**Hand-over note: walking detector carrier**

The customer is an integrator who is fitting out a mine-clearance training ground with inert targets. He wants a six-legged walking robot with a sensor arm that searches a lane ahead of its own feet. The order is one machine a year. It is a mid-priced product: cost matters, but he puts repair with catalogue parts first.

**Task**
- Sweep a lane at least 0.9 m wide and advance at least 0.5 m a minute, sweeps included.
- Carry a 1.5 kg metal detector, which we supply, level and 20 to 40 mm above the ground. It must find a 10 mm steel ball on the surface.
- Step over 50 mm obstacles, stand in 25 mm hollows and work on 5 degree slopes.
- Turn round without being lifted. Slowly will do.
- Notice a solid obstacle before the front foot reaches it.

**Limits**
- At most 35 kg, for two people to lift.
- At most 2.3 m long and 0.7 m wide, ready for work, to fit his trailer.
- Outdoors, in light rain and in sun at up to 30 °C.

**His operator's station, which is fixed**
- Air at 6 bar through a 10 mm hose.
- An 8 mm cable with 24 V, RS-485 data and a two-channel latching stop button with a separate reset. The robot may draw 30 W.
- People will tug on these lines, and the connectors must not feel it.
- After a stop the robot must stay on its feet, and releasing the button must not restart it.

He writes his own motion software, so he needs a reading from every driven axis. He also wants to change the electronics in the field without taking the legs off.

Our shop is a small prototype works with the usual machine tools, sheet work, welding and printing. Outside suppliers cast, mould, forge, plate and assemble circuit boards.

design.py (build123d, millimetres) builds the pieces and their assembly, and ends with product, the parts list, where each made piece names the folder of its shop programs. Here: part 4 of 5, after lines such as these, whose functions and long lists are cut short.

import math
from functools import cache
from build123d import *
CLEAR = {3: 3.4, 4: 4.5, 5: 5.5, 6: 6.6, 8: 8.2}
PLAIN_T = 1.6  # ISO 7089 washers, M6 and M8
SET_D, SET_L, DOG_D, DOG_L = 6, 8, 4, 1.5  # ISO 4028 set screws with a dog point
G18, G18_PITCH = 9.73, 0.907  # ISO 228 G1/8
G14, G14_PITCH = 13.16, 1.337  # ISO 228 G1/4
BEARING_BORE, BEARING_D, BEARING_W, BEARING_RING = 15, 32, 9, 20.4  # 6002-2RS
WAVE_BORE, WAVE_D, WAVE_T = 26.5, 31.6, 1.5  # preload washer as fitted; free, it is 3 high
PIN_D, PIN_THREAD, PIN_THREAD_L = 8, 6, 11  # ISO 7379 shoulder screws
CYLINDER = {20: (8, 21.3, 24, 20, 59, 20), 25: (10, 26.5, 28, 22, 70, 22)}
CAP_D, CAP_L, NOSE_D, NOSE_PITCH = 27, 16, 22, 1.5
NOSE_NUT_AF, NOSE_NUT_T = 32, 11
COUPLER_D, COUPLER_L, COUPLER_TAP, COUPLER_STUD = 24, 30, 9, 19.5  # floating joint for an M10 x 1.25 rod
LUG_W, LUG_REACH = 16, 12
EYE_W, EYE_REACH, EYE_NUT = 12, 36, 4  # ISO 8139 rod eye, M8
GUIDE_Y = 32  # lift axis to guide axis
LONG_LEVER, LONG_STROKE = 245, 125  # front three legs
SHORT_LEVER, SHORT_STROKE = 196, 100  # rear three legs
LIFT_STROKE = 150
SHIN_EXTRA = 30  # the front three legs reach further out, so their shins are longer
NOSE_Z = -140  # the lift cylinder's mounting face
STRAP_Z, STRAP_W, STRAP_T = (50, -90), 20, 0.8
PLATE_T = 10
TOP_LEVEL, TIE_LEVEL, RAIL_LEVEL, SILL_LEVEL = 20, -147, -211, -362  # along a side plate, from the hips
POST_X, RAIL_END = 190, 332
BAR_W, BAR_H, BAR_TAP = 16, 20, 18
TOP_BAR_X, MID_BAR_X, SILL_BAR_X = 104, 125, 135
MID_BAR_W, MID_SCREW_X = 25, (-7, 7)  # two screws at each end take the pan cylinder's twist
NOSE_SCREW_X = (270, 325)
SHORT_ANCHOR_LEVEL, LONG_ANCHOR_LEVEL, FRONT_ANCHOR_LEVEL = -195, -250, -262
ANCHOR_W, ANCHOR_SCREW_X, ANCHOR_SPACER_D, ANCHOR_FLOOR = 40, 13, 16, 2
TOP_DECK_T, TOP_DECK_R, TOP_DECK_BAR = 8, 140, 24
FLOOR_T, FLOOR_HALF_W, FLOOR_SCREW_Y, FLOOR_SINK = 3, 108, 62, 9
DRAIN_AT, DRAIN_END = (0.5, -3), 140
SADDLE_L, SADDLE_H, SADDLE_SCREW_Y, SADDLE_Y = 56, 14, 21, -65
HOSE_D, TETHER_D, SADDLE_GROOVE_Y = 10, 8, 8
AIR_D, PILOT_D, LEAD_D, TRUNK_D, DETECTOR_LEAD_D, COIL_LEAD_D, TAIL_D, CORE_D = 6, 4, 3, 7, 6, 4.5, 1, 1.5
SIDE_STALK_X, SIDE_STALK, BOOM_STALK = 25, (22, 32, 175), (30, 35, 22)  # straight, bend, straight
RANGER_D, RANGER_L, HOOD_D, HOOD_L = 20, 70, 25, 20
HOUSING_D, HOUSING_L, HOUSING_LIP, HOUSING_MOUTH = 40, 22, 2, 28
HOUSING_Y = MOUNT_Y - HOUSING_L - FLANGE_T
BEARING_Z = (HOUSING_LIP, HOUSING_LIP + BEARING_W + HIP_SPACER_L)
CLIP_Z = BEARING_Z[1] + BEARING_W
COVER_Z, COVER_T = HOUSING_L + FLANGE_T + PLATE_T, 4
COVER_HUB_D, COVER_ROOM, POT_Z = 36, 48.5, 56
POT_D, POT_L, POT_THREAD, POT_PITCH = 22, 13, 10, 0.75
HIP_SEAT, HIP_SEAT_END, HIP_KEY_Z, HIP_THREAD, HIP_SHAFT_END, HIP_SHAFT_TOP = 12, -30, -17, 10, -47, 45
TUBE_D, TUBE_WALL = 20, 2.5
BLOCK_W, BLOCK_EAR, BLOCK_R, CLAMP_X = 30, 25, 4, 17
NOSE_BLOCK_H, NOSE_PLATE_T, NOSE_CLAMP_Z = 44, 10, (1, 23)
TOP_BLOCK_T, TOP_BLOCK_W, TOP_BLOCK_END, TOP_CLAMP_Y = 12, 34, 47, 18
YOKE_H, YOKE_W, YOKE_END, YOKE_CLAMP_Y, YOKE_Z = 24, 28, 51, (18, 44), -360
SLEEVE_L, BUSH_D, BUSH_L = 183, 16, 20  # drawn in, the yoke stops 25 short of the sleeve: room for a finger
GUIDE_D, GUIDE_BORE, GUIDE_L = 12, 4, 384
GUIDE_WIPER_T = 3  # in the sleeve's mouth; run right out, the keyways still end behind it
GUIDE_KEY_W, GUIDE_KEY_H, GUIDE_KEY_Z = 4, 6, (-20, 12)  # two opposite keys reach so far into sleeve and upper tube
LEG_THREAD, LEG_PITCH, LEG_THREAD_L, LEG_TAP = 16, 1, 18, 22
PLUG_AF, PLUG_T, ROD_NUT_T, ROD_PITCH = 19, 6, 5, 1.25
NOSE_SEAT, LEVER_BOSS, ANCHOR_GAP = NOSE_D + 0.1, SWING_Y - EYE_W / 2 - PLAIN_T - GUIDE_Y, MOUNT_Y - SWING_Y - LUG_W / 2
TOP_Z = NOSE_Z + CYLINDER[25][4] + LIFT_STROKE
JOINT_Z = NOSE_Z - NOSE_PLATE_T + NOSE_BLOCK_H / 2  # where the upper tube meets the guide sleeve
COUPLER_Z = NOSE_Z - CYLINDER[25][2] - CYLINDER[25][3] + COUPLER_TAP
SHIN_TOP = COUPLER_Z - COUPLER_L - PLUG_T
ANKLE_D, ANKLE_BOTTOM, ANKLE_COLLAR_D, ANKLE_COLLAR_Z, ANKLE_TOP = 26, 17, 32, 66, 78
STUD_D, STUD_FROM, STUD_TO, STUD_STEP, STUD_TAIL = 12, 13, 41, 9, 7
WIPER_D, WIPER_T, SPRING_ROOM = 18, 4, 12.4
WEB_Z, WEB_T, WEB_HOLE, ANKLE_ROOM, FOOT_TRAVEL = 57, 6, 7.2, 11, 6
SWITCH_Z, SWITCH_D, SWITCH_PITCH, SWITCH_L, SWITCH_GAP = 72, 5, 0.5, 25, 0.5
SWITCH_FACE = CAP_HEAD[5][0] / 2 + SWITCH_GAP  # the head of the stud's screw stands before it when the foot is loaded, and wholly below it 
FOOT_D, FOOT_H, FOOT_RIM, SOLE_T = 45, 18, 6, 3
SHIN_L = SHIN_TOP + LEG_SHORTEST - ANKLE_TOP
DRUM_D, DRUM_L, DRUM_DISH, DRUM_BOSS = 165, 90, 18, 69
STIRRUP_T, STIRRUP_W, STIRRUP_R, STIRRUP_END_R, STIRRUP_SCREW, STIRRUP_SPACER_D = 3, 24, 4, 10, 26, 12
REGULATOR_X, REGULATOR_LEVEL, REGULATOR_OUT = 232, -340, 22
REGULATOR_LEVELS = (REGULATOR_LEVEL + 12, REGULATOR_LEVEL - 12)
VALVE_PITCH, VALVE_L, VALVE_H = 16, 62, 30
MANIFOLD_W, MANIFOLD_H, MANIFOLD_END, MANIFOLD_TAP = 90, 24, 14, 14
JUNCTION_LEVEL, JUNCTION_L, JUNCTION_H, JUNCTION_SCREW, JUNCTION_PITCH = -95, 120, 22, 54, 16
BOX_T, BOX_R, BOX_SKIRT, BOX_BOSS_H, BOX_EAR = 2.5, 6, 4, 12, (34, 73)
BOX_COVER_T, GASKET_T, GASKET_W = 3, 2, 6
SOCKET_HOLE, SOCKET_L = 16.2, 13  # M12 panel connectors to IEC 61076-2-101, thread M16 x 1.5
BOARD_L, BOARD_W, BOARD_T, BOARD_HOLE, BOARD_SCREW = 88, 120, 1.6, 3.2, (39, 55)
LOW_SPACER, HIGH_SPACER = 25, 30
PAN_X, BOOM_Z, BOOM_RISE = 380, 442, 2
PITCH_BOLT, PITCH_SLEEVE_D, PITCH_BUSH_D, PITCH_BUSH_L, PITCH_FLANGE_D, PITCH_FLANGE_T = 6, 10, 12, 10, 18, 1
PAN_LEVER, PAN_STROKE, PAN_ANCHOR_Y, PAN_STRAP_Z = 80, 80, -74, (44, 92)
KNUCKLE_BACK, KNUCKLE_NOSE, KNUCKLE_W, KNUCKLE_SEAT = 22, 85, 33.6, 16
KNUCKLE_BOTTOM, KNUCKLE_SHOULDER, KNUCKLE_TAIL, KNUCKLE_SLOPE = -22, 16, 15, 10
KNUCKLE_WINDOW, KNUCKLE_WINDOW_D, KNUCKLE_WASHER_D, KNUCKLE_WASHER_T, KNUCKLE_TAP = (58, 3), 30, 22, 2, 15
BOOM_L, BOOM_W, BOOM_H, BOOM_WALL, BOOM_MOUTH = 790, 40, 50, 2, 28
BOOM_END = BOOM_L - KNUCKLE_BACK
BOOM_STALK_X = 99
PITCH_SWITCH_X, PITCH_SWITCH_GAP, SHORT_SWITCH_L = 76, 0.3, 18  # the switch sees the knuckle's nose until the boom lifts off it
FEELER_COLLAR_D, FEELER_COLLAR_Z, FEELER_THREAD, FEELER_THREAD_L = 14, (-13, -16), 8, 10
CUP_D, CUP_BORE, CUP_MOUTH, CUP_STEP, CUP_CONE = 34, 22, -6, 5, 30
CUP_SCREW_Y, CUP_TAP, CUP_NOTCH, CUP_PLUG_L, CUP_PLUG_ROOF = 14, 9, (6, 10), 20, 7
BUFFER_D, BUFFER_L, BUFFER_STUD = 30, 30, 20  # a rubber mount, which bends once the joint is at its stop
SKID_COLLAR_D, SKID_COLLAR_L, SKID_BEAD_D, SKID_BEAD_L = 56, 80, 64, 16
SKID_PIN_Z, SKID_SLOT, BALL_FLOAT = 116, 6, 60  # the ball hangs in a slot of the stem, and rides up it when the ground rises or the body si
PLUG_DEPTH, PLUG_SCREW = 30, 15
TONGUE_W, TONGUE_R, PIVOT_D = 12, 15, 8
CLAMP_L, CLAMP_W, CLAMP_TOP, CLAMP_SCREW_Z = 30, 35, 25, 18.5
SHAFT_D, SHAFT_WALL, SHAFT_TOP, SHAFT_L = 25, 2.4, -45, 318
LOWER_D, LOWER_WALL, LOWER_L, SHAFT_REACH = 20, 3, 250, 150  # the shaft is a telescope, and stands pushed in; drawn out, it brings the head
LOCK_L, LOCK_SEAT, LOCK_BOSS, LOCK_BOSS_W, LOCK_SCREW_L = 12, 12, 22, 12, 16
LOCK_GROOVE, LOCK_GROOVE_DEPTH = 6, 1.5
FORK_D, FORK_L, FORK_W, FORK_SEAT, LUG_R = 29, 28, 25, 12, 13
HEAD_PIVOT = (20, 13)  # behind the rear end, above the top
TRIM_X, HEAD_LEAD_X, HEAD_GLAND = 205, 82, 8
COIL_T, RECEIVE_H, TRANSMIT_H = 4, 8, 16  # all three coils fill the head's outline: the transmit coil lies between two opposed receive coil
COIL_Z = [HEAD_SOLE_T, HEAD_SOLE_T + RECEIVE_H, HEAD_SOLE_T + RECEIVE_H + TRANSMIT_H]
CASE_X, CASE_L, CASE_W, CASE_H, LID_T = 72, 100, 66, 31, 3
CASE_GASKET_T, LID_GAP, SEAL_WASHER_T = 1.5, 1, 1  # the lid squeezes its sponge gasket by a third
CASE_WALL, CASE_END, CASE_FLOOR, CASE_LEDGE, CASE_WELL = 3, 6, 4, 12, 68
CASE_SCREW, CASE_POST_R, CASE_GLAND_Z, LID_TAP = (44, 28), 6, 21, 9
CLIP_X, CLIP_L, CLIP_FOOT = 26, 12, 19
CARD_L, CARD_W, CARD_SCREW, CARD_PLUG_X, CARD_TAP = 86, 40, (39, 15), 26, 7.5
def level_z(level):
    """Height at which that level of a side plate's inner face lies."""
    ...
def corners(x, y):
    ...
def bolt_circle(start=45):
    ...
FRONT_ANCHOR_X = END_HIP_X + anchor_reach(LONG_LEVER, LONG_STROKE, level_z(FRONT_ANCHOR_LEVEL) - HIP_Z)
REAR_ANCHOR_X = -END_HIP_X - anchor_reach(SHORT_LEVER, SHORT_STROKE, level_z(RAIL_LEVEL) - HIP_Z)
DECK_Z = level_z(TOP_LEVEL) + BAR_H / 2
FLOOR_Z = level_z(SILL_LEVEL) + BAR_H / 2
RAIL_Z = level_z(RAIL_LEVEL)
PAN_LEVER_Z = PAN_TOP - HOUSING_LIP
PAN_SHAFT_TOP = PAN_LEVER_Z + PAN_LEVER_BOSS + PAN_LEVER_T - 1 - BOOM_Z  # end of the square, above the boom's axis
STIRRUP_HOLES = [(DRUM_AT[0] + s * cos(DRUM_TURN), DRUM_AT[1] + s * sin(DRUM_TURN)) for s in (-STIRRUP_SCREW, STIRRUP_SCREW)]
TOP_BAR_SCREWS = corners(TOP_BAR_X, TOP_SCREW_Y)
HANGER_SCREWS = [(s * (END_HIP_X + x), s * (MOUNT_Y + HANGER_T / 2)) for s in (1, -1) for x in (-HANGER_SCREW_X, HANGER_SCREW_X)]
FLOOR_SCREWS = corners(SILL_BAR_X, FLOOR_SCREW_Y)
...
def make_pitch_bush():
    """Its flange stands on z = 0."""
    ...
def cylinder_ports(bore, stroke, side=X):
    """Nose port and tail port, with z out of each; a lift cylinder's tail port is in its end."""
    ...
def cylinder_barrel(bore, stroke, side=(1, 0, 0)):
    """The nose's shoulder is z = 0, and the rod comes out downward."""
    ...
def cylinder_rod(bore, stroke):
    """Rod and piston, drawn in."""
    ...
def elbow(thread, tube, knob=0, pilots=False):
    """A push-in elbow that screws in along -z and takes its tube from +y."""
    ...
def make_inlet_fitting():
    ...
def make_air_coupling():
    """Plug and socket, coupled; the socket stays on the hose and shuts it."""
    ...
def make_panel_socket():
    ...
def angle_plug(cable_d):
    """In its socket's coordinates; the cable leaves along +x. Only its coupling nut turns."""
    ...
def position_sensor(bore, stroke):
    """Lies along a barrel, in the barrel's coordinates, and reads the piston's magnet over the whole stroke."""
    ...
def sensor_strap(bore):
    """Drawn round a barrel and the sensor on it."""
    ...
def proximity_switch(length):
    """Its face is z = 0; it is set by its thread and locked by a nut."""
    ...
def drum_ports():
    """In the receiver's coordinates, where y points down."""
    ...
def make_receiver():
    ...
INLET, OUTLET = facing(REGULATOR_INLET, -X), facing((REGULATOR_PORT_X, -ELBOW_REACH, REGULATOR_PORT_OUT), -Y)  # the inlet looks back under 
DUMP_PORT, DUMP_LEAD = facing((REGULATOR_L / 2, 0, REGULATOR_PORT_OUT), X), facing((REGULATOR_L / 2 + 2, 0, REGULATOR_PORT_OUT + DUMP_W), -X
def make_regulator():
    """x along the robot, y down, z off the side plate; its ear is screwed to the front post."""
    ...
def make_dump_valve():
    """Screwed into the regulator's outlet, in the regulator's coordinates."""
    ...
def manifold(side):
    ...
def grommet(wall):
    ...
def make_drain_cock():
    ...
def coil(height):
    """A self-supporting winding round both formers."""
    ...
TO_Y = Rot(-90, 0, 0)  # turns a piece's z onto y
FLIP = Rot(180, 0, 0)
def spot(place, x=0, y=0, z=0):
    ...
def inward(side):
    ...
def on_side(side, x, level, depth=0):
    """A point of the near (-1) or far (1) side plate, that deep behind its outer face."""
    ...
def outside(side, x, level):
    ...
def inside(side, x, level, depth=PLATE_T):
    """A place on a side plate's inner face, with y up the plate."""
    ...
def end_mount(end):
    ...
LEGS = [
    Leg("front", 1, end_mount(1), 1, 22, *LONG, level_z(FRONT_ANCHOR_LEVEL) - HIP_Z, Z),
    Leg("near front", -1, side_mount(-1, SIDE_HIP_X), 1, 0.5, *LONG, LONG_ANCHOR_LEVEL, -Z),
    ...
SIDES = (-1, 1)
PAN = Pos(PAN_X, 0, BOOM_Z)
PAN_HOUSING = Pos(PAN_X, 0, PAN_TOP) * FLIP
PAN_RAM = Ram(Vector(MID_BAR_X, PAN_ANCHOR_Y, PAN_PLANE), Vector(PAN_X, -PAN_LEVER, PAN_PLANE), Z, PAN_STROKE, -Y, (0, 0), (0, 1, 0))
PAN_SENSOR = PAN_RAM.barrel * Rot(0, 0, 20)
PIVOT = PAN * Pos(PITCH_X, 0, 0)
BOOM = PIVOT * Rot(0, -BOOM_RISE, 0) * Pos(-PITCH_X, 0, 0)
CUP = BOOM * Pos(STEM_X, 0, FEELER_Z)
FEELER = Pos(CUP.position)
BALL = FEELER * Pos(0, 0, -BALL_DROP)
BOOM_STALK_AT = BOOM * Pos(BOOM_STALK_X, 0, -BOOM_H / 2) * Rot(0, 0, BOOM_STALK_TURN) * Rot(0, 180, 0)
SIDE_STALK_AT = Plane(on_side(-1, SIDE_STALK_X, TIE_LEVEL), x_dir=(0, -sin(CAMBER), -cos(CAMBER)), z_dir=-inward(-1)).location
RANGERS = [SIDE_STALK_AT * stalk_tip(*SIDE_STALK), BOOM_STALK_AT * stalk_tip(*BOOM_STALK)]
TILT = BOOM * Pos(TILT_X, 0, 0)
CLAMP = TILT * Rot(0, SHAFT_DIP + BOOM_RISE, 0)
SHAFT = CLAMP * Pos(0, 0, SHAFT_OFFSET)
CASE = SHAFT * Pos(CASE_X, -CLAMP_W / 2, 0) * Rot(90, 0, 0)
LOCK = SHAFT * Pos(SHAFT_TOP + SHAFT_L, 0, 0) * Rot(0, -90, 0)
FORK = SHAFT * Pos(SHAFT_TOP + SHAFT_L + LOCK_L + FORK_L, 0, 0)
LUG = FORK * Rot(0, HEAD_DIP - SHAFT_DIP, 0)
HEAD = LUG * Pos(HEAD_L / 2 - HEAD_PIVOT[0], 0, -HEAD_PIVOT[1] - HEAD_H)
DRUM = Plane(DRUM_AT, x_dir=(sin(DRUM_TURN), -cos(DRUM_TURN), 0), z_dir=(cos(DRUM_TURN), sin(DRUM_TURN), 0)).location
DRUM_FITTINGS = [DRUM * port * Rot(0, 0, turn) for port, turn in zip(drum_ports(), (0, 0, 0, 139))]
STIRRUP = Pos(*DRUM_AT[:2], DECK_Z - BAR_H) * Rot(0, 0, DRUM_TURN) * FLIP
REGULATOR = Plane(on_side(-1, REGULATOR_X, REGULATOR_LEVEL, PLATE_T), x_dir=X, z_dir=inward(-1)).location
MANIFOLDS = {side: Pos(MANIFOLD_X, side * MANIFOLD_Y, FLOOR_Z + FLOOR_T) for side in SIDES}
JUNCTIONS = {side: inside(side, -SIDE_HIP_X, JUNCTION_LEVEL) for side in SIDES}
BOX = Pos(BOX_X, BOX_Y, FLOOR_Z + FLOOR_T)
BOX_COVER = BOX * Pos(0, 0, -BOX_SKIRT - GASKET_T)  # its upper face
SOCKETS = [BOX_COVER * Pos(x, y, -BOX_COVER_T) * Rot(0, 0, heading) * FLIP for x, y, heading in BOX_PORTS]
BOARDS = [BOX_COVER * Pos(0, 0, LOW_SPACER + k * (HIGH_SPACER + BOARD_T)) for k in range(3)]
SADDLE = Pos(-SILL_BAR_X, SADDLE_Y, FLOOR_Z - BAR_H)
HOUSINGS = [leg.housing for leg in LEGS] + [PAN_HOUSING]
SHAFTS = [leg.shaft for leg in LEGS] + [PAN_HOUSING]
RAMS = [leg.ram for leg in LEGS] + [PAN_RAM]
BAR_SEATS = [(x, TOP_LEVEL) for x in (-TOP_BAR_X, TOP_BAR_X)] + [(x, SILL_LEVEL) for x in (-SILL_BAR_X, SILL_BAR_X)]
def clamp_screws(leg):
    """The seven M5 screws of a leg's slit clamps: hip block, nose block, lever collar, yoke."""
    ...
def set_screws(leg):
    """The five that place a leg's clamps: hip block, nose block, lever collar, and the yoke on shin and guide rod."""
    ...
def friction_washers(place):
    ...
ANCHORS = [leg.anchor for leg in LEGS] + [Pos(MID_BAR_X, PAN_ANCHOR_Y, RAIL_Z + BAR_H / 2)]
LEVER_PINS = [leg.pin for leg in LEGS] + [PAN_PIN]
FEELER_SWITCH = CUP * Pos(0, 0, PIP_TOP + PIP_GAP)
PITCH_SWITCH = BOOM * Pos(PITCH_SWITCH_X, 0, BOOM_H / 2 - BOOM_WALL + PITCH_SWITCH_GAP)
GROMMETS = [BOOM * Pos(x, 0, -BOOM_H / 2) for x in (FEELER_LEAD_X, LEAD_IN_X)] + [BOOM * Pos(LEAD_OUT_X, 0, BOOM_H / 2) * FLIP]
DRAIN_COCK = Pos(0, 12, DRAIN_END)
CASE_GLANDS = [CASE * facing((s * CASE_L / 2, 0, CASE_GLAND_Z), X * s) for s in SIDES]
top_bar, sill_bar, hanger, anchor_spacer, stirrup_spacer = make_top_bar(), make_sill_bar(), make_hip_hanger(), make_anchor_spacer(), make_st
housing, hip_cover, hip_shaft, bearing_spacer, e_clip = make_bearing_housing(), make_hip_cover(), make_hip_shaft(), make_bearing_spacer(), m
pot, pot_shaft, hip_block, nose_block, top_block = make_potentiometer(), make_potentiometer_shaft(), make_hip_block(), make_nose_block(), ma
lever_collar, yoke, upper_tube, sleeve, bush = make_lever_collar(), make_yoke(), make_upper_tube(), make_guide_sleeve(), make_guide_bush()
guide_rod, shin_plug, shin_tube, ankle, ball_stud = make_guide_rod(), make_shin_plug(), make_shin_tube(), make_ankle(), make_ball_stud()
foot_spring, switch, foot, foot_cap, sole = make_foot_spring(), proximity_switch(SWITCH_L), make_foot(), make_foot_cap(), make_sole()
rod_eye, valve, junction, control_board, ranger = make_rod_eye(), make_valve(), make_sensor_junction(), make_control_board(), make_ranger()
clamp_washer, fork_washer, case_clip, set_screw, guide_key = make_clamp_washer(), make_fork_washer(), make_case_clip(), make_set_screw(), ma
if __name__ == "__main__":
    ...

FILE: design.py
    tube_cap, floating_joint, pitch_bush, oiler, panel_socket = make_tube_cap(), make_floating_joint(), make_pitch_bush(), make_oiler(), make_panel_socket()
    long_shin_tube, short_switch = make_long_shin_tube(), proximity_switch(SHORT_SWITCH_L)
    washer, small_washer, insert, switch_nut = ring(8.4, 16, PLAIN_T), ring(6.4, 12, PLAIN_T), make_insert(), nut(SWITCH_D, 8, 2.7)
    inner_ring, outer_ring = bearing_rings()
    deck_top, floor_top = DECK_Z + TOP_DECK_T, FLOOR_Z + FLOOR_T

    assembly = Compound(children=[
        Plane(on_side(-1, 0, 0, PLATE_T), x_dir=X, z_dir=-inward(-1)).location * make_near_side_plate(),  # Near side plate-1
        inside(1, 0, 0, 0) * make_far_side_plate(),  # Far side plate-1
        *[Pos(x, 0, level_z(TOP_LEVEL)) * top_bar for x in (-TOP_BAR_X, TOP_BAR_X)],  # Top bar
        Pos(MID_BAR_X, 0, RAIL_Z) * make_middle_bar(),  # Middle bar-1
        *[Pos(x, 0, level_z(SILL_LEVEL)) * sill_bar for x in (-SILL_BAR_X, SILL_BAR_X)],  # Sill bar
        *[outside(side, *seat) * cap_screw(6, 25) for seat in BAR_SEATS for side in SIDES],  # Bar screw
        *[outside(side, MID_BAR_X + x, RAIL_LEVEL) * cap_screw(5, 20) for side in SIDES for x in MID_SCREW_X],  # Middle bar screw
        Pos(0, 0, RAIL_Z) * make_nose_plate(),  # Nose plate-1
        *[outside(side, x, RAIL_LEVEL) * cap_screw(5, 20) for side in SIDES for x in NOSE_SCREW_X],  # Nose screw
        Pos(FRONT_ANCHOR_X, 0, level_z(FRONT_ANCHOR_LEVEL)) * make_front_anchor(),  # Front anchor-1
        Pos(REAR_ANCHOR_X, 0, RAIL_Z) * Rot(0, 0, 180) * make_rear_anchor(),  # Rear anchor-1
        *[outside(side, x + s * ANCHOR_SCREW_X, level) * cap_screw(5, 20) for side, x, level in ((1, FRONT_ANCHOR_X, FRONT_ANCHOR_LEVEL), (-1, REAR_ANCHOR_X, RAIL_LEVEL)) for s in SIDES],  # Anchor screw
        Pos(0, 0, DECK_Z) * make_top_deck(),  # Top deck-1
        *[end_mount(end) * Pos(0, PLATE_T, 0) * Rot(90, 0, 0) * hanger for end in (1, -1)],  # Hip hanger
        *[Pos(x, y, deck_top) * cap_screw(6, 20) for x, y in HANGER_SCREWS],  # Hanger screw
        *[Pos(x, y, deck_top) * cap_screw(5, 20) for x, y in TOP_BAR_SCREWS],  # Deck screw
        Pos(0, 0, FLOOR_Z) * make_floor(),  # Floor-1
        *[Pos(x, y, floor_top) * sunk_screw(4, FLOOR_SINK, 12) for x, y in FLOOR_SCREWS],  # Floor screw
        *[Pos(x, y, FLOOR_Z) * grommet(FLOOR_T) for x, y in [DRAIN_AT] + TRUNK_HOLES],  # Floor grommet
        SADDLE * make_tether_saddle(),  # Tether saddle-1
        *[SADDLE * Pos(0, s * SADDLE_SCREW_Y, -SADDLE_H) * FLIP * cap_screw(5, 25) for s in SIDES],  # Saddle screw

        *[place * housing for place in HOUSINGS],  # Bearing housing
        *[place * Pos(0, 0, z) * outer_ring for place in HOUSINGS for z in BEARING_Z],  # Bearing outer ring
        *[place * Pos(0, 0, z) * inner_ring for place in SHAFTS for z in BEARING_Z],  # Bearing inner ring
        *[place * Pos(0, 0, HOUSING_LIP + BEARING_W) * bearing_spacer for place in SHAFTS],  # Bearing spacer
        *[place * Pos(0, 0, CLIP_Z) * ring(WAVE_BORE, WAVE_D, WAVE_T) for place in HOUSINGS],  # Preload washer
        *[place * Pos(x, y, COVER_Z + COVER_T) * cap_screw(4, 20) for place in HOUSINGS for x, y in bolt_circle()],  # Housing screw
        *[leg.housing * hip_cover for leg in LEGS],  # Hip cover
        *[leg.housing * pot for leg in LEGS],  # Potentiometer
        *[leg.shaft * pot_shaft for leg in LEGS],  # Potentiometer shaft
        *[leg.shaft * hip_shaft for leg in LEGS],  # Hip shaft
        *[leg.shaft * Pos(0, 0, HIP_KEY_Z) * parallel_key(HIP_SEAT) for leg in LEGS],  # Hip key
        *[leg.shaft * Pos(0, 0, CLIP_Z) * e_clip for leg in LEGS],  # Hip clip
        *[leg.shaft * Pos(0, 0, GUIDE_Y - BLOCK_W / 2 - HOUSING_Y) * FLIP * nut(10, 16, 8.4, 3) for leg in LEGS],  # Hip nut

        *[leg.block * hip_block for leg in LEGS],  # Hip block
        *[leg.cylinder * nose_block for leg in LEGS],  # Nose block
        *[leg.upper * Pos(0, 0, TOP_Z - TOP_BLOCK_T) * top_block for leg in LEGS],  # Top block
        *[leg.upper * Pos(0, GUIDE_Y, -leg.lever) * lever_collar for leg in LEGS],  # Lever collar
        *[leg.upper * Pos(0, GUIDE_Y, JOINT_Z) * upper_tube for leg in LEGS],  # Upper tube
        *[leg.upper * Pos(0, GUIDE_Y, TOP_Z) * tube_cap for leg in LEGS],  # Tube cap
        *[leg.upper * Pos(0, GUIDE_Y, JOINT_Z - SLEEVE_L) * sleeve for leg in LEGS],  # Guide sleeve
        *[leg.upper * Pos(0, GUIDE_Y, JOINT_Z - z) * bush for leg in LEGS for z in (BUSH_L + 1 - GUIDE_KEY_Z[0], SLEEVE_L - GUIDE_WIPER_T)],  # Lift bush
        *[leg.upper * Pos(0, GUIDE_Y, JOINT_Z - SLEEVE_L) * ring(GUIDE_D + 0.04, BUSH_D + 0.04, GUIDE_WIPER_T) for leg in LEGS],  # Guide wiper
        *[leg.upper * facing((TUBE_D / 2, GUIDE_Y, leg.lever - LONG_LEVER - SHORT_LEVER), X) * oiler for leg in LEGS],  # Oiler
        *[leg.upper * Pos(0, GUIDE_Y, JOINT_Z) * Rot(0, 0, turn) * guide_key for leg in LEGS for turn in (0, 180)],  # Guide key
        *[place * set_screw for leg in LEGS for place in set_screws(leg)],  # Set screw
        *[place * cap_screw(5, 25) for leg in LEGS for place in clamp_screws(leg)],  # Clamp screw
        *[leg.upper * facing((TOP_BLOCK_W / 2, TOP_CLAMP_Y, TOP_Z - TOP_BLOCK_T / 2), X) * cap_screw(4, 30) for leg in LEGS],  # Top screw
        *[leg.barrel * cylinder_barrel(25, LIFT_STROKE, (-1, 0, 0)) for leg in LEGS],  # Lift cylinder
        *[leg.cylinder * Pos(0, 0, -NOSE_PLATE_T) * FLIP * nut(NOSE_D, NOSE_NUT_AF, NOSE_NUT_T) for leg in LEGS],  # Nose nut
        *[port * elbow(G18, AIR_D, 5, True) for ports in [leg.ports for leg in LEGS] + [leg.ram.ports for leg in LEGS] for port in ports],  # Check valve
        *[leg.sensor * position_sensor(25, LIFT_STROKE) for leg in LEGS],  # Lift sensor
        *[leg.sensor * Pos(0, 0, z - NOSE_Z) * sensor_strap(25) for leg in LEGS for z in STRAP_Z],  # Lift strap

        *[leg.lower * Pos(0, 0, NOSE_Z) * cylinder_rod(25, LIFT_STROKE) for leg in LEGS],  # Lift rod
        *[leg.lower * Pos(0, 0, COUPLER_Z) * nut(10, 16, ROD_NUT_T) for leg in LEGS],  # Lift rod nut
        *[leg.lower * Pos(0, 0, COUPLER_Z) * floating_joint for leg in LEGS],  # Floating joint
        *[leg.lower * Pos(0, 0, SHIN_TOP) * shin_plug for leg in LEGS],  # Shin plug
        *[leg.lower * Pos(0, 0, SHIN_TOP - SHIN_L - SHIN_EXTRA) * long_shin_tube for leg in LEGS if leg.extra],  # Long shin tube
        *[leg.lower * Pos(0, 0, SHIN_TOP - SHIN_L) * shin_tube for leg in LEGS if not leg.extra],  # Shin tube
        *[leg.lower * Pos(0, 0, YOKE_Z) * yoke for leg in LEGS],  # Yoke
        *[leg.lower * Pos(0, GUIDE_Y, YOKE_Z) * guide_rod for leg in LEGS],  # Guide rod
        *[leg.ankle * ankle for leg in LEGS],  # Ankle
        *[leg.ankle * Pos(0, 0, STUD_TO - BUSH_L) * bush for leg in LEGS],  # Guide bush
        *[leg.ankle * Pos(0, 0, ANKLE_BOTTOM) * ring(STUD_D + 0.04, WIPER_D + 0.04, WIPER_T) for leg in LEGS],  # Wiper
        *[leg.ankle * facing((-SWITCH_FACE, 0, SWITCH_Z), -X) * switch for leg in LEGS],  # Foot switch
        *[place * switch_nut for place in [leg.ankle * facing((-ANKLE_COLLAR_D / 2, 0, SWITCH_Z), -X) for leg in LEGS] + [CUP * Pos(0, 0, CUP_STEP + CUP_PLUG_L), BOOM * Pos(PITCH_SWITCH_X, 0, BOOM_H / 2)]],  # Switch nut
        *[leg.ankle * Pos(0, 0, STUD_TO) * foot_spring for leg in LEGS],  # Foot spring
        *[leg.ankle * ball_stud for leg in LEGS],  # Ball stud
        *[leg.ankle * Pos(0, 0, WEB_Z + WEB_T + FOOT_TRAVEL) * cap_screw(5, 8) for leg in LEGS],  # Stud screw
        *[leg.foot * foot for leg in LEGS],  # Foot
        *[leg.foot * foot_cap for leg in LEGS],  # Foot cap
        *[leg.foot * Pos(0, 0, -FOOT_H) * sole for leg in LEGS],  # Sole

        *[ram.barrel * cylinder_barrel(20, LONG_STROKE) for ram in RAMS if ram.stroke == LONG_STROKE],  # Long swing cylinder
        *[ram.rod * cylinder_rod(20, LONG_STROKE) for ram in RAMS if ram.stroke == LONG_STROKE],  # Long swing rod
        *[ram.barrel * cylinder_barrel(20, SHORT_STROKE) for ram in RAMS if ram.stroke == SHORT_STROKE],  # Short swing cylinder
        *[ram.rod * cylinder_rod(20, SHORT_STROKE) for ram in RAMS if ram.stroke == SHORT_STROKE],  # Short swing rod
        PAN_RAM.barrel * cylinder_barrel(20, PAN_STROKE, PAN_RAM.side),  # Pan cylinder-1
        PAN_RAM.rod * cylinder_rod(20, PAN_STROKE),  # Pan rod-1
        *[port * elbow(G18, AIR_D, 5) for port in PAN_RAM.ports],  # Throttle
        *[ram.nut * nut(8, 13, EYE_NUT) for ram in RAMS],  # Eye nut
        *[ram.eye * rod_eye for ram in RAMS],  # Rod eye
        *[place * shoulder_screw(EYE_W) for place in LEVER_PINS],  # Lever pin
        *[place * Pos(0, 0, -PLAIN_T) * small_washer for place in LEVER_PINS],  # Lever washer
        *[place * Pos(0, 0, ANCHOR_FLOOR) * shoulder_screw(ANCHOR_GAP - ANCHOR_FLOOR + LUG_W) for place in ANCHORS],  # Anchor pin
        *[place * anchor_spacer for place in ANCHORS],  # Anchor spacer
        PAN_SENSOR * position_sensor(20, PAN_STROKE),  # Pan sensor-1
        *[PAN_SENSOR * Pos(0, 0, z) * sensor_strap(20) for z in PAN_STRAP_Z],  # Pan strap

        DRUM * make_receiver(),  # Receiver-1
        DRUM_FITTINGS[0] * make_inlet_fitting(),  # Inlet fitting-1
        *[place * elbow(G14, HOSE_D) for place in DRUM_FITTINGS[1:3]],  # Hose elbow
        DRUM_FITTINGS[3] * elbow(G14, AIR_D),  # Drain elbow-1
        DRAIN_COCK * make_drain_cock(),  # Drain cock-1
        STIRRUP * make_stirrup(),  # Stirrup-1
        *[STIRRUP * Pos(s * STIRRUP_SCREW, 0, STIRRUP_T) * clinch_nut(5) for s in SIDES],  # Stirrup nut
        *[Pos(x, y, DECK_Z - BAR_H) * stirrup_spacer for x, y in STIRRUP_HOLES],  # Stirrup spacer
        *[Pos(x, y, deck_top) * cap_screw(5, 35) for x, y in STIRRUP_HOLES],  # Stirrup screw
        *[DRUM * facing((0, 0, s * (DRUM_BOSS + STIRRUP_T)), Z * s) * cap_screw(6, 12) for s in SIDES],  # Receiver screw
        REGULATOR * make_regulator(),  # Regulator-1
        REGULATOR * make_dump_valve(),  # Dump valve-1
        REGULATOR * INLET * make_air_coupling(),  # Air coupling-1
        *[outside(-1, POST_X, level) * cap_screw(5, 20) for level in REGULATOR_LEVELS],  # Regulator screw
        MANIFOLDS[-1] * manifold(-1),  # Near manifold-1
        MANIFOLDS[1] * manifold(1),  # Far manifold-1
        *[MANIFOLDS[side] * Pos(x, side * (MANIFOLD_W - VALVE_L) / 2, MANIFOLD_H) * valve for side in SIDES for x in stations(side)],  # Valve
        *[MANIFOLDS[side] * Pos(x, y, -FLOOR_T) * FLIP * button_screw(5, 12) for side in SIDES for x, y in manifold_screws(side)],  # Manifold screw
        *[JUNCTIONS[side] * junction for side in SIDES],  # Sensor junction
        *[JUNCTIONS[side] * Pos(0, s * JUNCTION_SCREW, 10) * cap_screw(4, 20) for side in SIDES for s in SIDES],  # Junction screw
        SIDE_STALK_AT * make_side_stalk(),  # Side stalk-1
        inside(-1, SIDE_STALK_X, TIE_LEVEL) * cap_screw(5, 18),  # Side stalk screw-1
        RANGERS[0] * ranger,  # Side ranger-1

        BOX * make_box_shell(),  # Box shell-1
        *[BOX * Pos(x, y, z) * FLIP * insert for z, places in ((0, BOX_EARS), (-BOX_SKIRT, BOX_SCREWS)) for x, y in places],  # Box insert
        *[BOX * Pos(x, y, -FLOOR_T) * FLIP * button_screw(4, 10) for x, y in BOX_EARS],  # Ear screw
        BOX_COVER * make_box_gasket(),  # Box gasket-1
        BOX_COVER * Pos(0, 0, -BOX_COVER_T) * make_box_cover(),  # Box cover-1
        *[BOX_COVER * Pos(x, y, -BOX_COVER_T) * FLIP * cap_screw(4, 12) for x, y in BOX_SCREWS],  # Box screw
        *[place * panel_socket for place in SOCKETS[:4]],  # Trunk socket
        *[place * angle_plug(TRUNK_D) for place in SOCKETS[:4]],  # Trunk plug
        *[place * panel_socket for place in SOCKETS[4:6]],  # Lead socket
        *[place * angle_plug(DETECTOR_LEAD_D) for place in SOCKETS[4:6]],  # Lead plug
        SOCKETS[6] * panel_socket,  # Tether socket-1
        SOCKETS[6] * angle_plug(TETHER_D),  # Tether plug-1
        *[BOX_COVER * Pos(x, y, 0) * nut(16, 19, 3) for x, y, _ in BOX_PORTS],  # Socket nut
        *[BOX_COVER * Pos(x, y, -BOX_COVER_T) * FLIP * button_screw(3, 10) for x, y in BOARD_SCREWS],  # Stack screw
        *[BOX_COVER * Pos(x, y, 0) * board_spacer(LOW_SPACER, 0) for x, y in BOARD_SCREWS],  # Low spacer
        *[board * Pos(x, y, BOARD_T) * board_spacer(HIGH_SPACER, 6) for board in BOARDS[:2] for x, y in BOARD_SCREWS],  # High spacer
        *[BOARDS[2] * Pos(x, y, BOARD_T) * cap_screw(3, 6) for x, y in BOARD_SCREWS],  # Board screw
        BOARDS[0] * make_power_board(),  # Power board-1
        *[board * control_board for board in BOARDS[1:]],  # Control board

        PAN_HOUSING * make_pan_cover(),  # Pan cover-1
        PAN * make_pan_shaft(),  # Pan shaft-1
        Pos(PAN_X, 0, PAN_LEVER_Z) * Rot(0, 0, 180) * make_pan_lever(),  # Pan lever-1
        PAN * Pos(0, 0, PAN_SHAFT_TOP + 1) * washer,  # Pan washer-1
        PAN * Pos(0, 0, PAN_SHAFT_TOP + 2.6) * nut(8, 13, 6.8, 2.4),  # Pan nut-1
        PAN * parallel_key(KNUCKLE_SEAT),  # Pan key-1
        PAN * make_knuckle(),  # Knuckle-1
        PAN * Pos(0, 0, -KNUCKLE_SHOULDER) * FLIP * ring(CLEAR[6], KNUCKLE_WASHER_D, KNUCKLE_WASHER_T),  # Knuckle washer-1
        PAN * Pos(0, 0, -KNUCKLE_SHOULDER - KNUCKLE_WASHER_T) * FLIP * button_screw(6, 16),  # Knuckle screw-1
        *[PIVOT * facing((0, s * KNUCKLE_W / 2, 0), Y * s) * pitch_bush for s in SIDES],  # Pitch bush
        PIVOT * Pos(0, BOOM_WALL - BOOM_W / 2, 0) * TO_Y * make_pitch_sleeve(),  # Pitch sleeve-1
        *[PIVOT * facing((0, s * BOOM_W / 2, 0), Y * s) * small_washer for s in SIDES],  # Pitch washer
        PIVOT * facing((0, -BOOM_W / 2 - PLAIN_T, 0), -Y) * cap_screw(PITCH_BOLT, 55),  # Pitch bolt-1
        PIVOT * facing((0, BOOM_W / 2 + PLAIN_T, 0), Y) * nut(PITCH_BOLT, 10, 5.2, 1.8),  # Pitch nut-1
        BOOM * make_boom(),  # Boom-1
        *[place * grommet(BOOM_WALL) for place in GROMMETS],  # Boom grommet
        BOOM_STALK_AT * make_boom_stalk(),  # Boom stalk-1
        BOOM * Pos(BOOM_STALK_X, 0, BOOM_WALL - BOOM_H / 2) * cap_screw(5, 10),  # Boom stalk screw-1
        RANGERS[1] * ranger,  # Boom ranger-1
        RANGERS[1] * Pos(0, 0, RANGER_L - HOOD_L / 2) * make_ranger_hood(),  # Ranger hood-1
        CUP * make_feeler_cup(),  # Feeler cup-1
        *[CUP * Pos(0, s * CUP_SCREW_Y, CUP_TOP + BOOM_WALL) * button_screw(3, 10) for s in SIDES],  # Cup screw
        CUP * make_feeler_plug(),  # Feeler plug-1
        FEELER_SWITCH * short_switch,  # Feeler switch-1
        PITCH_SWITCH * short_switch,  # Pitch switch-1
        FEELER * make_feeler_stud(),  # Feeler stud-1
        FEELER * Pos(0, 0, FEELER_COLLAR_Z[1]) * make_feeler_buffer(),  # Feeler buffer-1
        FEELER * make_stem_flange(),  # Stem flange-1
        FEELER * Pos(0, 0, STEM_TOP) * make_stem(),  # Stem-1
        BALL * make_skid_collar(),  # Skid collar-1
        BALL * facing((0, SKID_COLLAR_D / 2, SKID_PIN_Z), Y) * hex_bolt(5, 8, 3.5, 16),  # Skid bolt-1
        BALL * make_ball_top(),  # Ball top-1
        BALL * make_ball_bottom(),  # Ball bottom-1

        TILT * make_tip_plug(),  # Tip plug-1
        *[BOOM * facing((BOOM_END - PLUG_SCREW, s * BOOM_W / 2, 0), Y * s) * button_screw(5, 16) for s in SIDES],  # Plug screw
        *[place * clamp_washer for place in friction_washers(TILT)],  # Clamp washer
        *[place * fork_washer for place in friction_washers(LUG)],  # Fork washer
        CLAMP * make_shaft_clamp(),  # Shaft clamp-1
        *[CLAMP * facing((0, s * CLAMP_W / 2, 0), Y * s) * washer for s in SIDES],  # Shaft washer
        CLAMP * facing((0, -CLAMP_W / 2 - 1.6, 0), -Y) * hex_bolt(PIVOT_D, 13, 5.3, 50),  # Shaft bolt-1
        CLAMP * facing((0, CLAMP_W / 2 + 1.6, 0), Y) * make_wing_nut(),  # Wing nut-1
        SHAFT * Pos(SHAFT_TOP, 0, 0) * make_detector_shaft(),  # Detector shaft-1
        *[SHAFT * Pos(CASE_X + s * CLIP_X, 0, 0) * case_clip for s in SIDES],  # Case clip
        *[SHAFT * facing((x, CLAMP_W / 2, CLAMP_SCREW_Z), Y) * cap_screw(4, 30) for x in (0, CASE_X - CLIP_X, CASE_X + CLIP_X)],  # Shaft screw
        CASE * make_detector_case(),  # Detector case-1
        *[CASE * Pos(x, y, CASE_FLOOR) * ring(4, 9, SEAL_WASHER_T) for x, y in CASE_MOUNTS],  # Sealing washer
        *[CASE * Pos(x, y, CASE_FLOOR + SEAL_WASHER_T) * button_screw(4, 16) for x, y in CASE_MOUNTS],  # Case screw
        CASE * Pos(0, 0, CASE_LEDGE) * make_detector_board(),  # Detector board-1
        *[CASE * Pos(x, y, CASE_LEDGE + BOARD_T) * button_screw(3, 8) for x, y in corners(*CARD_SCREW)],  # Card screw

        CASE * Pos(0, 0, CASE_H) * make_case_gasket(),  # Case gasket-1
        CASE * Pos(0, 0, CASE_H + LID_GAP) * make_detector_lid(),  # Detector lid-1
        *[CASE * Pos(x, y, CASE_H + LID_GAP + LID_T) * button_screw(3, 12) for x, y in corners(*CASE_SCREW)],  # Lid screw
        *[place * gland(12) for place in CASE_GLANDS],  # Case gland
        LOCK * make_shaft_lock(),  # Shaft lock-1
        LOCK * facing((0, LOWER_D / 2 - LOCK_GROOVE_DEPTH + LOCK_SCREW_L, -LOCK_L / 2), Y) * make_lock_screw(),  # Lock screw-1
        LOCK * Pos(0, 0, -LOCK_L - FORK_SEAT) * Rot(0, 0, 90) * make_lower_shaft(),  # Lower shaft-1
        FORK * Rot(0, -90, 0) * make_shaft_fork(),  # Shaft fork-1
        FORK * facing((0, -FORK_W / 2, 0), -Y) * hex_bolt(PIVOT_D, 13, 5.3, 35),  # Head bolt-1
        FORK * facing((0, FORK_W / 2, 0), Y) * nut(8, 13, 6.8),  # Head nut-1
        LUG * make_head_lug(),  # Head lug-1
        HEAD * make_head_shell(),  # Head shell-1
        HEAD * make_head_sole(),  # Head sole-1
        HEAD * Pos(0, 0, COIL_Z[1]) * coil(TRANSMIT_H),  # Transmit coil-1
        *[HEAD * Pos(0, 0, z) * coil(RECEIVE_H) for z in COIL_Z[::2]],  # Receive coil
        LUG * Pos(HEAD_LEAD_X, 0, -HEAD_PIVOT[1]) * gland(HEAD_GLAND),  # Head gland-1
        LUG * Pos(TRIM_X, 0, -HEAD_PIVOT[1]) * hex_bolt(8, 13, 5.3, 20),  # Balance screw-1
    ])

    # ------------------------------------------------------------ pieces
    AL, AL_SHEET, STAINLESS, POM = "aluminium 6061-T6", "aluminium 5052-H32", "stainless steel 303", "acetal (POM)"
    WHITE, BLACK, BROWN = "white plastic", "black plastic", "#4a2830 plastic"

    def made(name, material, finish, **more):
        return {name: {"folder": name.lower().replace(" ", "_"), "material": material, "finish": finish, **more}}

    def bought(name, sold_as, finish="stainless steel", **more):
        return {name: {"bought": sold_as, "finish": finish, **more}}

    def thread(male, d, pitch, start, end):
        return {"male": male, "d": d, "pitch": pitch, "from": list(start), "to": list(end)}

    def axial(male, d, pitch, z0, z1):
        return thread(male, d, pitch, (0, 0, z0), (0, 0, z1))

    def tapped(place, d, pitch, depth):
        return thread(False, d, pitch, place.position, spot(place, z=-depth))

    def cylinder(name, rod_name, bore, stroke, finish, grams, side=X):
        rod, _, reach, length, _, nose = CYLINDER[bore]
        sold_as = f"pneumatic cylinder ISO 6432, bore {bore}, stroke {stroke}, double acting, magnet piston, end buffers, 10 bar"
        threads = [tapped(port, G18, G18_PITCH, 6) for port in cylinder_ports(bore, stroke, side)] + [axial(True, NOSE_D, NOSE_PITCH, 0, -nose)] * (bore == 25)
        return {**bought(name, sold_as, finish, material="stainless steel 304", grams=grams[0], threads=threads),
                **bought(rod_name, sold_as, material="stainless steel 304", grams=grams[1], threads=[axial(True, rod, ROD_PITCH, -reach, -reach - length)])}

    POT = "contactless potentiometer 22 mm, 24 V 15 mA, output 0 to 10 V, bush M10 x 0.75"
    SWITCH = "inductive proximity switch M5 x 0.5, range 1.5 mm, 24 V 10 mA, PNP"
    G18_STUD, G14_STUD, PIN_STUD = axial(True, G18, G18_PITCH, 0, -5), axial(True, G14, G14_PITCH, 0, -5), axial(True, PIN_THREAD, 1, 0, -PIN_THREAD_L)
    VALVES = "valve terminal with 5/3 solenoid valves 24 V 1 W (exhaust centre for the legs, closed centre for the pan), multipole plug, silencers"
    RANGER = dict(material="PBT-GF30", grams=35, threads=[axial(True, 5, 0.8, 0, -8)])
    CONNECTORS = (("Trunk", 17), ("Lead", 5), ("Tether", 8))
    pieces = {}
    for entry in [
        *[made(name, AL, "aluminium") for name in (
            "Near side plate", "Far side plate", "Top bar", "Middle bar", "Sill bar", "Nose plate", "Front anchor", "Rear anchor", "Top deck", "Hip hanger",
            "Stirrup spacer", "Bearing housing", "Hip cover", "Bearing spacer", "Hip block", "Nose block", "Top block", "Lever collar", "Yoke", "Upper tube", "Guide sleeve",
            "Foot", "Pan cover", "Pan lever", "Knuckle", "Feeler cup", "Feeler plug")],
        *[made(name, AL_SHEET, "aluminium") for name in ("Side stalk", "Boom stalk")],
        *[made(name, AL_SHEET, "black paint") for name in ("Floor", "Box cover", "Stirrup")],
        made("Box shell", "PA12", "black paint"),
        *[made(name, "alloy steel 42CrMo4", "zinc steel") for name in ("Hip shaft", "Pan shaft", "Anchor spacer", "Feeler stud")],
        *[made(name, STAINLESS, "stainless steel") for name in ("Ball stud", "Pitch sleeve")],
        *[made(name, AL, "aluminium", threads=[axial(False, LEG_THREAD, LEG_PITCH, 0, LEG_TAP), axial(False, LEG_THREAD, LEG_PITCH, length, length - LEG_TAP)])
          for name, length in (("Shin tube", SHIN_L), ("Long shin tube", SHIN_L + SHIN_EXTRA))],
        made("Shin plug", STAINLESS, "stainless steel", threads=[axial(True, LEG_THREAD, LEG_PITCH, -2, -LEG_THREAD_L), axial(False, 10, ROD_PITCH, PLUG_T, -LEG_THREAD_L)]),
        made("Ankle", AL, "aluminium", threads=[axial(True, LEG_THREAD, LEG_PITCH, ANKLE_TOP + 2, ANKLE_TOP + LEG_THREAD_L)]),
        *[made(name, "phosphor bronze", "bronze") for name in ("Guide bush", "Guide key")],
        made("Guide rod", "hardened shaft steel", "chrome"),
        made("Foot spring", "stainless steel 304", "stainless steel"),
        made("Foot cap", AL, "black anodised aluminium"),
        *[made(name, "rubber EPDM", "black rubber") for name in ("Sole", "Clamp washer", "Fork washer", "Box gasket")],
        made("Boom", "aluminium 6063-T6", "#c3d3e6 paint"),
        *[made(name, "PVC", WHITE) for name in ("Stem flange", "Stem", "Skid collar", "Ball top", "Ball bottom")],
        *[made(name, POM, WHITE) for name in ("Tip plug", "Shaft clamp", "Case clip")],
        made("Tether saddle", POM, BLACK),
        *[made(name, "ABS", BLACK) for name in ("Ranger hood", "Detector case", "Detector lid")],
        *[made(name, "phenolic laminate", "#4f3028 plastic") for name in ("Detector shaft", "Lower shaft")],
        made("Case gasket", "foam", "black rubber"),  # closed-cell EPDM sponge
        *[made(name, "PVC", BROWN) for name in ("Shaft lock", "Shaft fork", "Head lug", "Head shell", "Head sole")],
        *[made(name, "FR4", "green plastic") for name in ("Power board", "Control board", "Detector board")],

        *[bought(name, size) for size, names in {
            "ISO4762 M3x6": ["Board screw"], "ISO10642 M4x12": ["Floor screw"], "ISO4762 M4x12": ["Box screw"], "ISO4762 M4x20": ["Housing screw", "Junction screw"], "ISO4762 M4x30": ["Top screw", "Shaft screw"],
            "ISO4762 M5x8": ["Stud screw"], "ISO4762 M5x10": ["Boom stalk screw"], "ISO4762 M6x20": ["Hanger screw"],
            "ISO4762 M5x18": ["Side stalk screw"], "ISO4762 M5x20": ["Nose screw", "Middle bar screw", "Anchor screw", "Deck screw", "Regulator screw"],
            "ISO4762 M5x25": ["Clamp screw", "Saddle screw"], "ISO4762 M5x35": ["Stirrup screw"], "ISO4762 M6x12": ["Receiver screw"], "ISO4762 M6x25": ["Bar screw"], "ISO4762 M6x55": ["Pitch bolt"],
            "ISO7380 M3x8": ["Card screw"], "ISO7380 M3x10": ["Stack screw", "Cup screw"], "ISO7380 M3x12": ["Lid screw"], "ISO7380 M4x10": ["Ear screw"], "ISO7380 M4x16": ["Case screw"], "ISO4017 M8x50": ["Shaft bolt"], "DIN315 M8": ["Wing nut"],
            "ISO7380 M5x12": ["Manifold screw"], "ISO7380 M5x16": ["Plug screw"], "ISO7380 M6x16": ["Knuckle screw"],
            "ISO7040 M6": ["Pitch nut"], "ISO7040 M8": ["Pan nut"], "ISO7040 M10": ["Hip nut"], "ISO4035 M5x0.5": ["Switch nut"], "ISO4035 M8": ["Eye nut"], "ISO4035 M10x1.25": ["Lift rod nut"],
            "ISO7089 M8": ["Pan washer", "Shaft washer"], "ISO7089 M6": ["Lever washer", "Pitch washer"], "DIN6799 12": ["Hip clip"], "INSERT M4x8": ["Box insert"], "CLINCH M5": ["Stirrup nut"],
            "BEARING 6002": ["Bearing outer ring", "Bearing inner ring"]}.items() for name in names],
        bought("Head gland", "nylon cable gland M8 x 1.25 with sealing ring, for cable 3 to 5, IP68", "#3a2622 plastic", material="PA6", grams=2, threads=[axial(True, HEAD_GLAND, 1.25, 0, -8)]),
        bought("Case gland", "GLAND M12", WHITE),
        bought("Socket nut", "lock nut M16 x 1.5", "nickel", material="brass C360", grams=3, threads=[axial(False, 16, 1.5, 0, 3)]),
        bought("Sealing washer", "bonded sealing washer M4, stainless steel and EPDM", material="stainless steel 304"),
        bought("Nose nut", "cylinder nose nut ISO 6432 M22 x 1.5", material="stainless steel 304", threads=[axial(False, NOSE_D, NOSE_PITCH, 0, NOSE_NUT_T)]),
        bought("Floating joint", "floating joint M10 x 1.25, offset 0.5 mm, 5 degrees, 2.5 kN", "nickel", material="steel C45", grams=70,
               threads=[axial(False, 10, ROD_PITCH, 0, -COUPLER_TAP - 1), axial(True, 10, ROD_PITCH, -COUPLER_L, -COUPLER_L - COUPLER_STUD)]),
        bought("Set screw", "set screw ISO 4028 M6 x 8, dog point", material="stainless steel 304", threads=[axial(True, SET_D, 1, 0, SET_L - DOG_L)]),
        bought("Hip key", "parallel key DIN 6885 A 4 x 4 x 20", "steel", material="steel C45"),
        bought("Pan key", "parallel key DIN 6885 A 5 x 5 x 25", "steel", material="steel C45"),
        bought("Preload washer", "wave spring washer for a 32 mm bearing, 3 high when free, 90 N at 1.5", "steel", material="spring steel", grams=1),
        bought("Knuckle washer", "large washer ISO 7094 M6", material="stainless steel 304"),
        bought("Pitch bush", "flanged polymer plain bearing 10 x 12 x 10", "dark grey plastic", material="PA6-GF30"),
        bought("Wiper", "rod wiper 12 x 18 x 4, metal cased", "black rubber", material="rubber", grams=2),
        bought("Guide wiper", "rod wiper 12 x 16 x 3, metal cased", "black rubber", material="rubber", grams=1),
        bought("Lift bush", "PTFE-filled polymer plain bearing 12 x 16 x 20", "#d8c878 plastic", material=POM),
        bought("Oiler", "press-in ball oiler 4 mm", "brass", material="brass C360"),
        bought("Feeler buffer", "cylindrical rubber mount 30 x 30, 45 Shore A, M8 tapped and M8 x 20 stud", "light grey plastic", material="rubber EPDM", grams=50,
               threads=[axial(False, FEELER_THREAD, 1.25, 0, -FEELER_THREAD_L - 2), axial(True, FEELER_THREAD, 1.25, -BUFFER_L, -BUFFER_L - BUFFER_STUD)]),
        bought("Lever pin", "shoulder screw ISO 7379 8 x 12, with locking patch", "zinc steel", material="alloy steel 42CrMo4", grams=12, threads=[PIN_STUD]),
        bought("Anchor pin", "shoulder screw ISO 7379 8 x 25, with locking patch", "zinc steel", material="alloy steel 42CrMo4", grams=17, threads=[PIN_STUD]),
        bought("Rod eye", "rod eye ISO 8139 M8, PTFE lined", material="stainless steel 304", grams=40, threads=[axial(False, 8, ROD_PITCH, EYE_REACH, EYE_REACH - 18)]),
        cylinder("Lift cylinder", "Lift rod", 25, LIFT_STROKE, "stainless steel", (240, 165), -X),
        cylinder("Long swing cylinder", "Long swing rod", 20, LONG_STROKE, "dark grey paint", (185, 90)),
        cylinder("Short swing cylinder", "Short swing rod", 20, SHORT_STROKE, "stainless steel", (175, 80)),
        cylinder("Pan cylinder", "Pan rod", 20, PAN_STROKE, "stainless steel", (170, 72), Y),
        bought("Check valve", "pilot check valve with throttle and manual release, G1/8, tube 6, pilot 4", "nickel", material="brass C360", grams=24, threads=[G18_STUD]),
        bought("Throttle", "one-way flow control elbow G1/8, tube 6", BLACK, material="PBT-GF30", grams=14, threads=[G18_STUD]),
        bought("Inlet fitting", "push-in connector G1/4, tube 10", "nickel", material="brass C360", grams=18, threads=[G14_STUD]),
        bought("Drain cock", "push-in drain cock, tube 6", "brass", material="brass C360", grams=22),
        bought("Hose elbow", "push-in elbow G1/4, tube 10", "nickel", material="brass C360", grams=24, threads=[G14_STUD]),
        bought("Drain elbow", "push-in elbow G1/4, tube 6", "nickel", material="brass C360", grams=20, threads=[G14_STUD]),
        bought("Receiver", "air receiver 2 litres, 11 bar, four ports G1/4", "#b4cde8 paint", material="aluminium 5052-H32", grams=650,
               threads=[tapped(port, G14, G14_PITCH, 7) for port in drum_ports()] + [axial(False, 6, 1, s * DRUM_BOSS, s * (DRUM_BOSS - 13)) for s in SIDES]),
        bought("Air coupling", "self-sealing quick coupling, plug G1/4, socket for tube 10", "nickel", material="brass C360", grams=38, threads=[G14_STUD]),
        bought("Dump valve", "3/2 soft-start and dump valve, 24 V 2 W, vents without power, G1/4, tube 10, with silencer", BLACK, material="PA6-GF30", grams=110,
               threads=[thread(True, G14, G14_PITCH, DUMP_PORT.position, spot(DUMP_PORT, z=-5))]),
        bought("Regulator", "filter regulator G1/4 with relief valve, 0.5 to 8 bar", "#3a2022 plastic", material="PA6-GF30", grams=260,
               threads=[tapped(port, G14, G14_PITCH, 6) for port in (INLET, DUMP_PORT)]
               + [thread(False, 5, 0.8, (POST_X - REGULATOR_X, level - REGULATOR_LEVEL, 0), (POST_X - REGULATOR_X, level - REGULATOR_LEVEL, 9)) for level in REGULATOR_LEVELS]),
        *[bought(name, VALVES, "dark grey paint", material=AL, grams=70 * STATIONS[side], threads=[thread(False, 5, 0.8, (x, y, 0), (x, y, MANIFOLD_TAP)) for x, y in manifold_screws(side)])
          for name, side in (("Near manifold", -1), ("Far manifold", 1))],
        bought("Valve", VALVES, BLACK, material="PBT-GF30", grams=65),
        bought("Potentiometer", POT, "#27406e plastic", material="PBT-GF30", grams=14, threads=[axial(True, POT_THREAD, POT_PITCH, POT_Z, POT_Z - 7)]),
        bought("Potentiometer shaft", POT, material="stainless steel 304", grams=6),
        *[bought(name, f"magnetic position transmitter for round cylinders, range {stroke + 10} mm, 24 V 25 mA, output 0 to 10 V", "#4f7fc4 plastic", material="PA6", grams=grams)
          for name, stroke, grams in (("Lift sensor", LIFT_STROKE, 18), ("Pan sensor", PAN_STROKE, 12))],
        bought("Lift strap", "sensor tie band for a 25 mm cylinder", "#4f7fc4 plastic", material="PA6", flexible=True),
        bought("Pan strap", "sensor tie band for a 20 mm cylinder", "#4f7fc4 plastic", material="PA6", flexible=True),
        bought("Foot switch", SWITCH, material="stainless steel 304", grams=4, threads=[axial(True, SWITCH_D, SWITCH_PITCH, 0, SWITCH_L)]),
        *[bought(name, f"{SWITCH}, short body", material="stainless steel 304", grams=3, threads=[axial(True, SWITCH_D, SWITCH_PITCH, 0, SHORT_SWITCH_L)]) for name in ("Feeler switch", "Pitch switch")],
        *[bought(f"{name} socket", f"panel connector M12, {pins} pins, A-coded, IP67, thread M16 x 1.5, with leads", "nickel", material="brass C360", grams=16,
                 threads=[axial(True, 16, 1.5, 0, -8), axial(True, 12, 1, 4, SOCKET_L)]) for name, pins in CONNECTORS],
        *[bought(f"{name} plug", f"angled cable connector M12, {pins} pins, A-coded, IP67", BLACK, material="PA6-GF30", grams=24, threads=[axial(False, 12, 1, 5, SOCKET_L)]) for name, pins in CONNECTORS],
        bought("Sensor junction", "sensor distributor, 12 ports M8 with plugs, 24 V 2 A", BLACK, material="PA6-GF30", grams=110),
        bought("Side ranger", "ultrasonic ranger 20 mm, 24 V 30 mA, output 0 to 10 V", WHITE, **RANGER),
        bought("Boom ranger", "ultrasonic ranger 20 mm, 24 V 30 mA, output 0 to 10 V", "grey plastic", **RANGER),
        bought("Low spacer", "hexagon spacer M3 x 25, female", "nickel", material="brass C360", grams=4, threads=[axial(False, 3, 0.5, 0, LOW_SPACER)]),
        bought("High spacer", "hexagon spacer M3 x 30, male and female", "nickel", material="brass C360", grams=6,
               threads=[axial(False, 3, 0.5, HIGH_SPACER, HIGH_SPACER - 7), axial(True, 3, 0.5, 0, -6)]),
        bought("Boom grommet", "rubber grommet 8 x 12 x 2", "black rubber", material="rubber", grams=1),
        bought("Floor grommet", "rubber grommet 8 x 12 x 3", "black rubber", material="rubber", grams=1),
        bought("Skid bolt", "nylon hexagon bolt M5 x 16", WHITE, material="PA6", grams=1, threads=[axial(True, 5, 0.8, 0, -16)]),
        bought("Lock screw", "nylon knurled screw M5 x 16", "#3a2622 plastic", material="PA6-GF30", grams=2, threads=[axial(True, 5, 0.8, 0, -LOCK_SCREW_L)]),
        bought("Tube cap", "ribbed tube insert 20 x 2.5, vented", "grey plastic", material="HDPE", grams=2),
        bought("Head bolt", "nylon hexagon bolt M8 x 35", "#3a2622 plastic", material="PA6-GF30", grams=3, threads=[axial(True, 8, 1.25, 0, -35)]),
        bought("Head nut", "nylon nut M8", "#3a2622 plastic", material="PA6-GF30", grams=1, threads=[axial(False, 8, 1.25, 0, 6.8)]),
        bought("Balance screw", "nylon trimmer screw M8 x 20 with an off-centre ferrite core and a sealing patch", "#a08a88 plastic", material="PA6", grams=3, threads=[axial(True, 8, 1.25, 0, -20)]),
        bought("Transmit coil", "self-bonded air coil 236 x 30, 300 uH, enamelled copper in a split foil screen", "copper", material="copper", grams=150),
        bought("Receive coil", "self-bonded air coil 236 x 30, 1 mH, enamelled copper in a split foil screen", "copper", material="copper", grams=60),
    ]:
        pieces.update(entry)

    # ------------------------------------------------------------ bodies, joints and drives
    def nth(name, n, each=1):
        """The copies that belong to the nth leg, ram or bearing, counted from 1."""
        return [f"{name}-{(n - 1) * each + k + 1}" for k in range(each)]

    def of(n, *names):
        return [f"{name}-{n}" for name in names]

    def shin_copy(n):
        return f"Long shin tube-{n}" if n <= 3 else f"Shin tube-{n - 3}"

    def ram_fittings(n):
        return nth("Throttle", 1, 2) if n == PAN_N else nth("Check valve", len(LEGS) + n, 2)

    def cylinder_copies(n):
        kind, k = ("Pan", 1) if n == PAN_N else ("Long swing", n) if n <= 3 else ("Short swing", n - 3)
        return f"{kind} cylinder-{k}", f"{kind} rod-{k}"

    def hinge(name, on, moves, at, axis, span=None, **more):
        return {"name": name, "type": "hinge", "on": on, "moves": moves, "at": at, "axis": axis, **({"range": span} if span else {}), **more}

    def slide(name, on, moves, at, axis, span, **more):
        return {"name": name, "type": "slide", "on": on, "moves": moves, "at": at, "axis": axis, "range": span, **more}

    PAN_N = len(LEGS) + 1
    AIR = 0.6  # MPa
    PULL_20, PULL_25, PUSH_25 = AIR * math.pi * (20 ** 2 - 8 ** 2) / 4, AIR * math.pi * (25 ** 2 - 10 ** 2) / 4, AIR * math.pi * 25 ** 2 / 4
    bodies, joints, joins, loops, stops, springs, drives = {"frame": []}, [], [], [], [], [], []
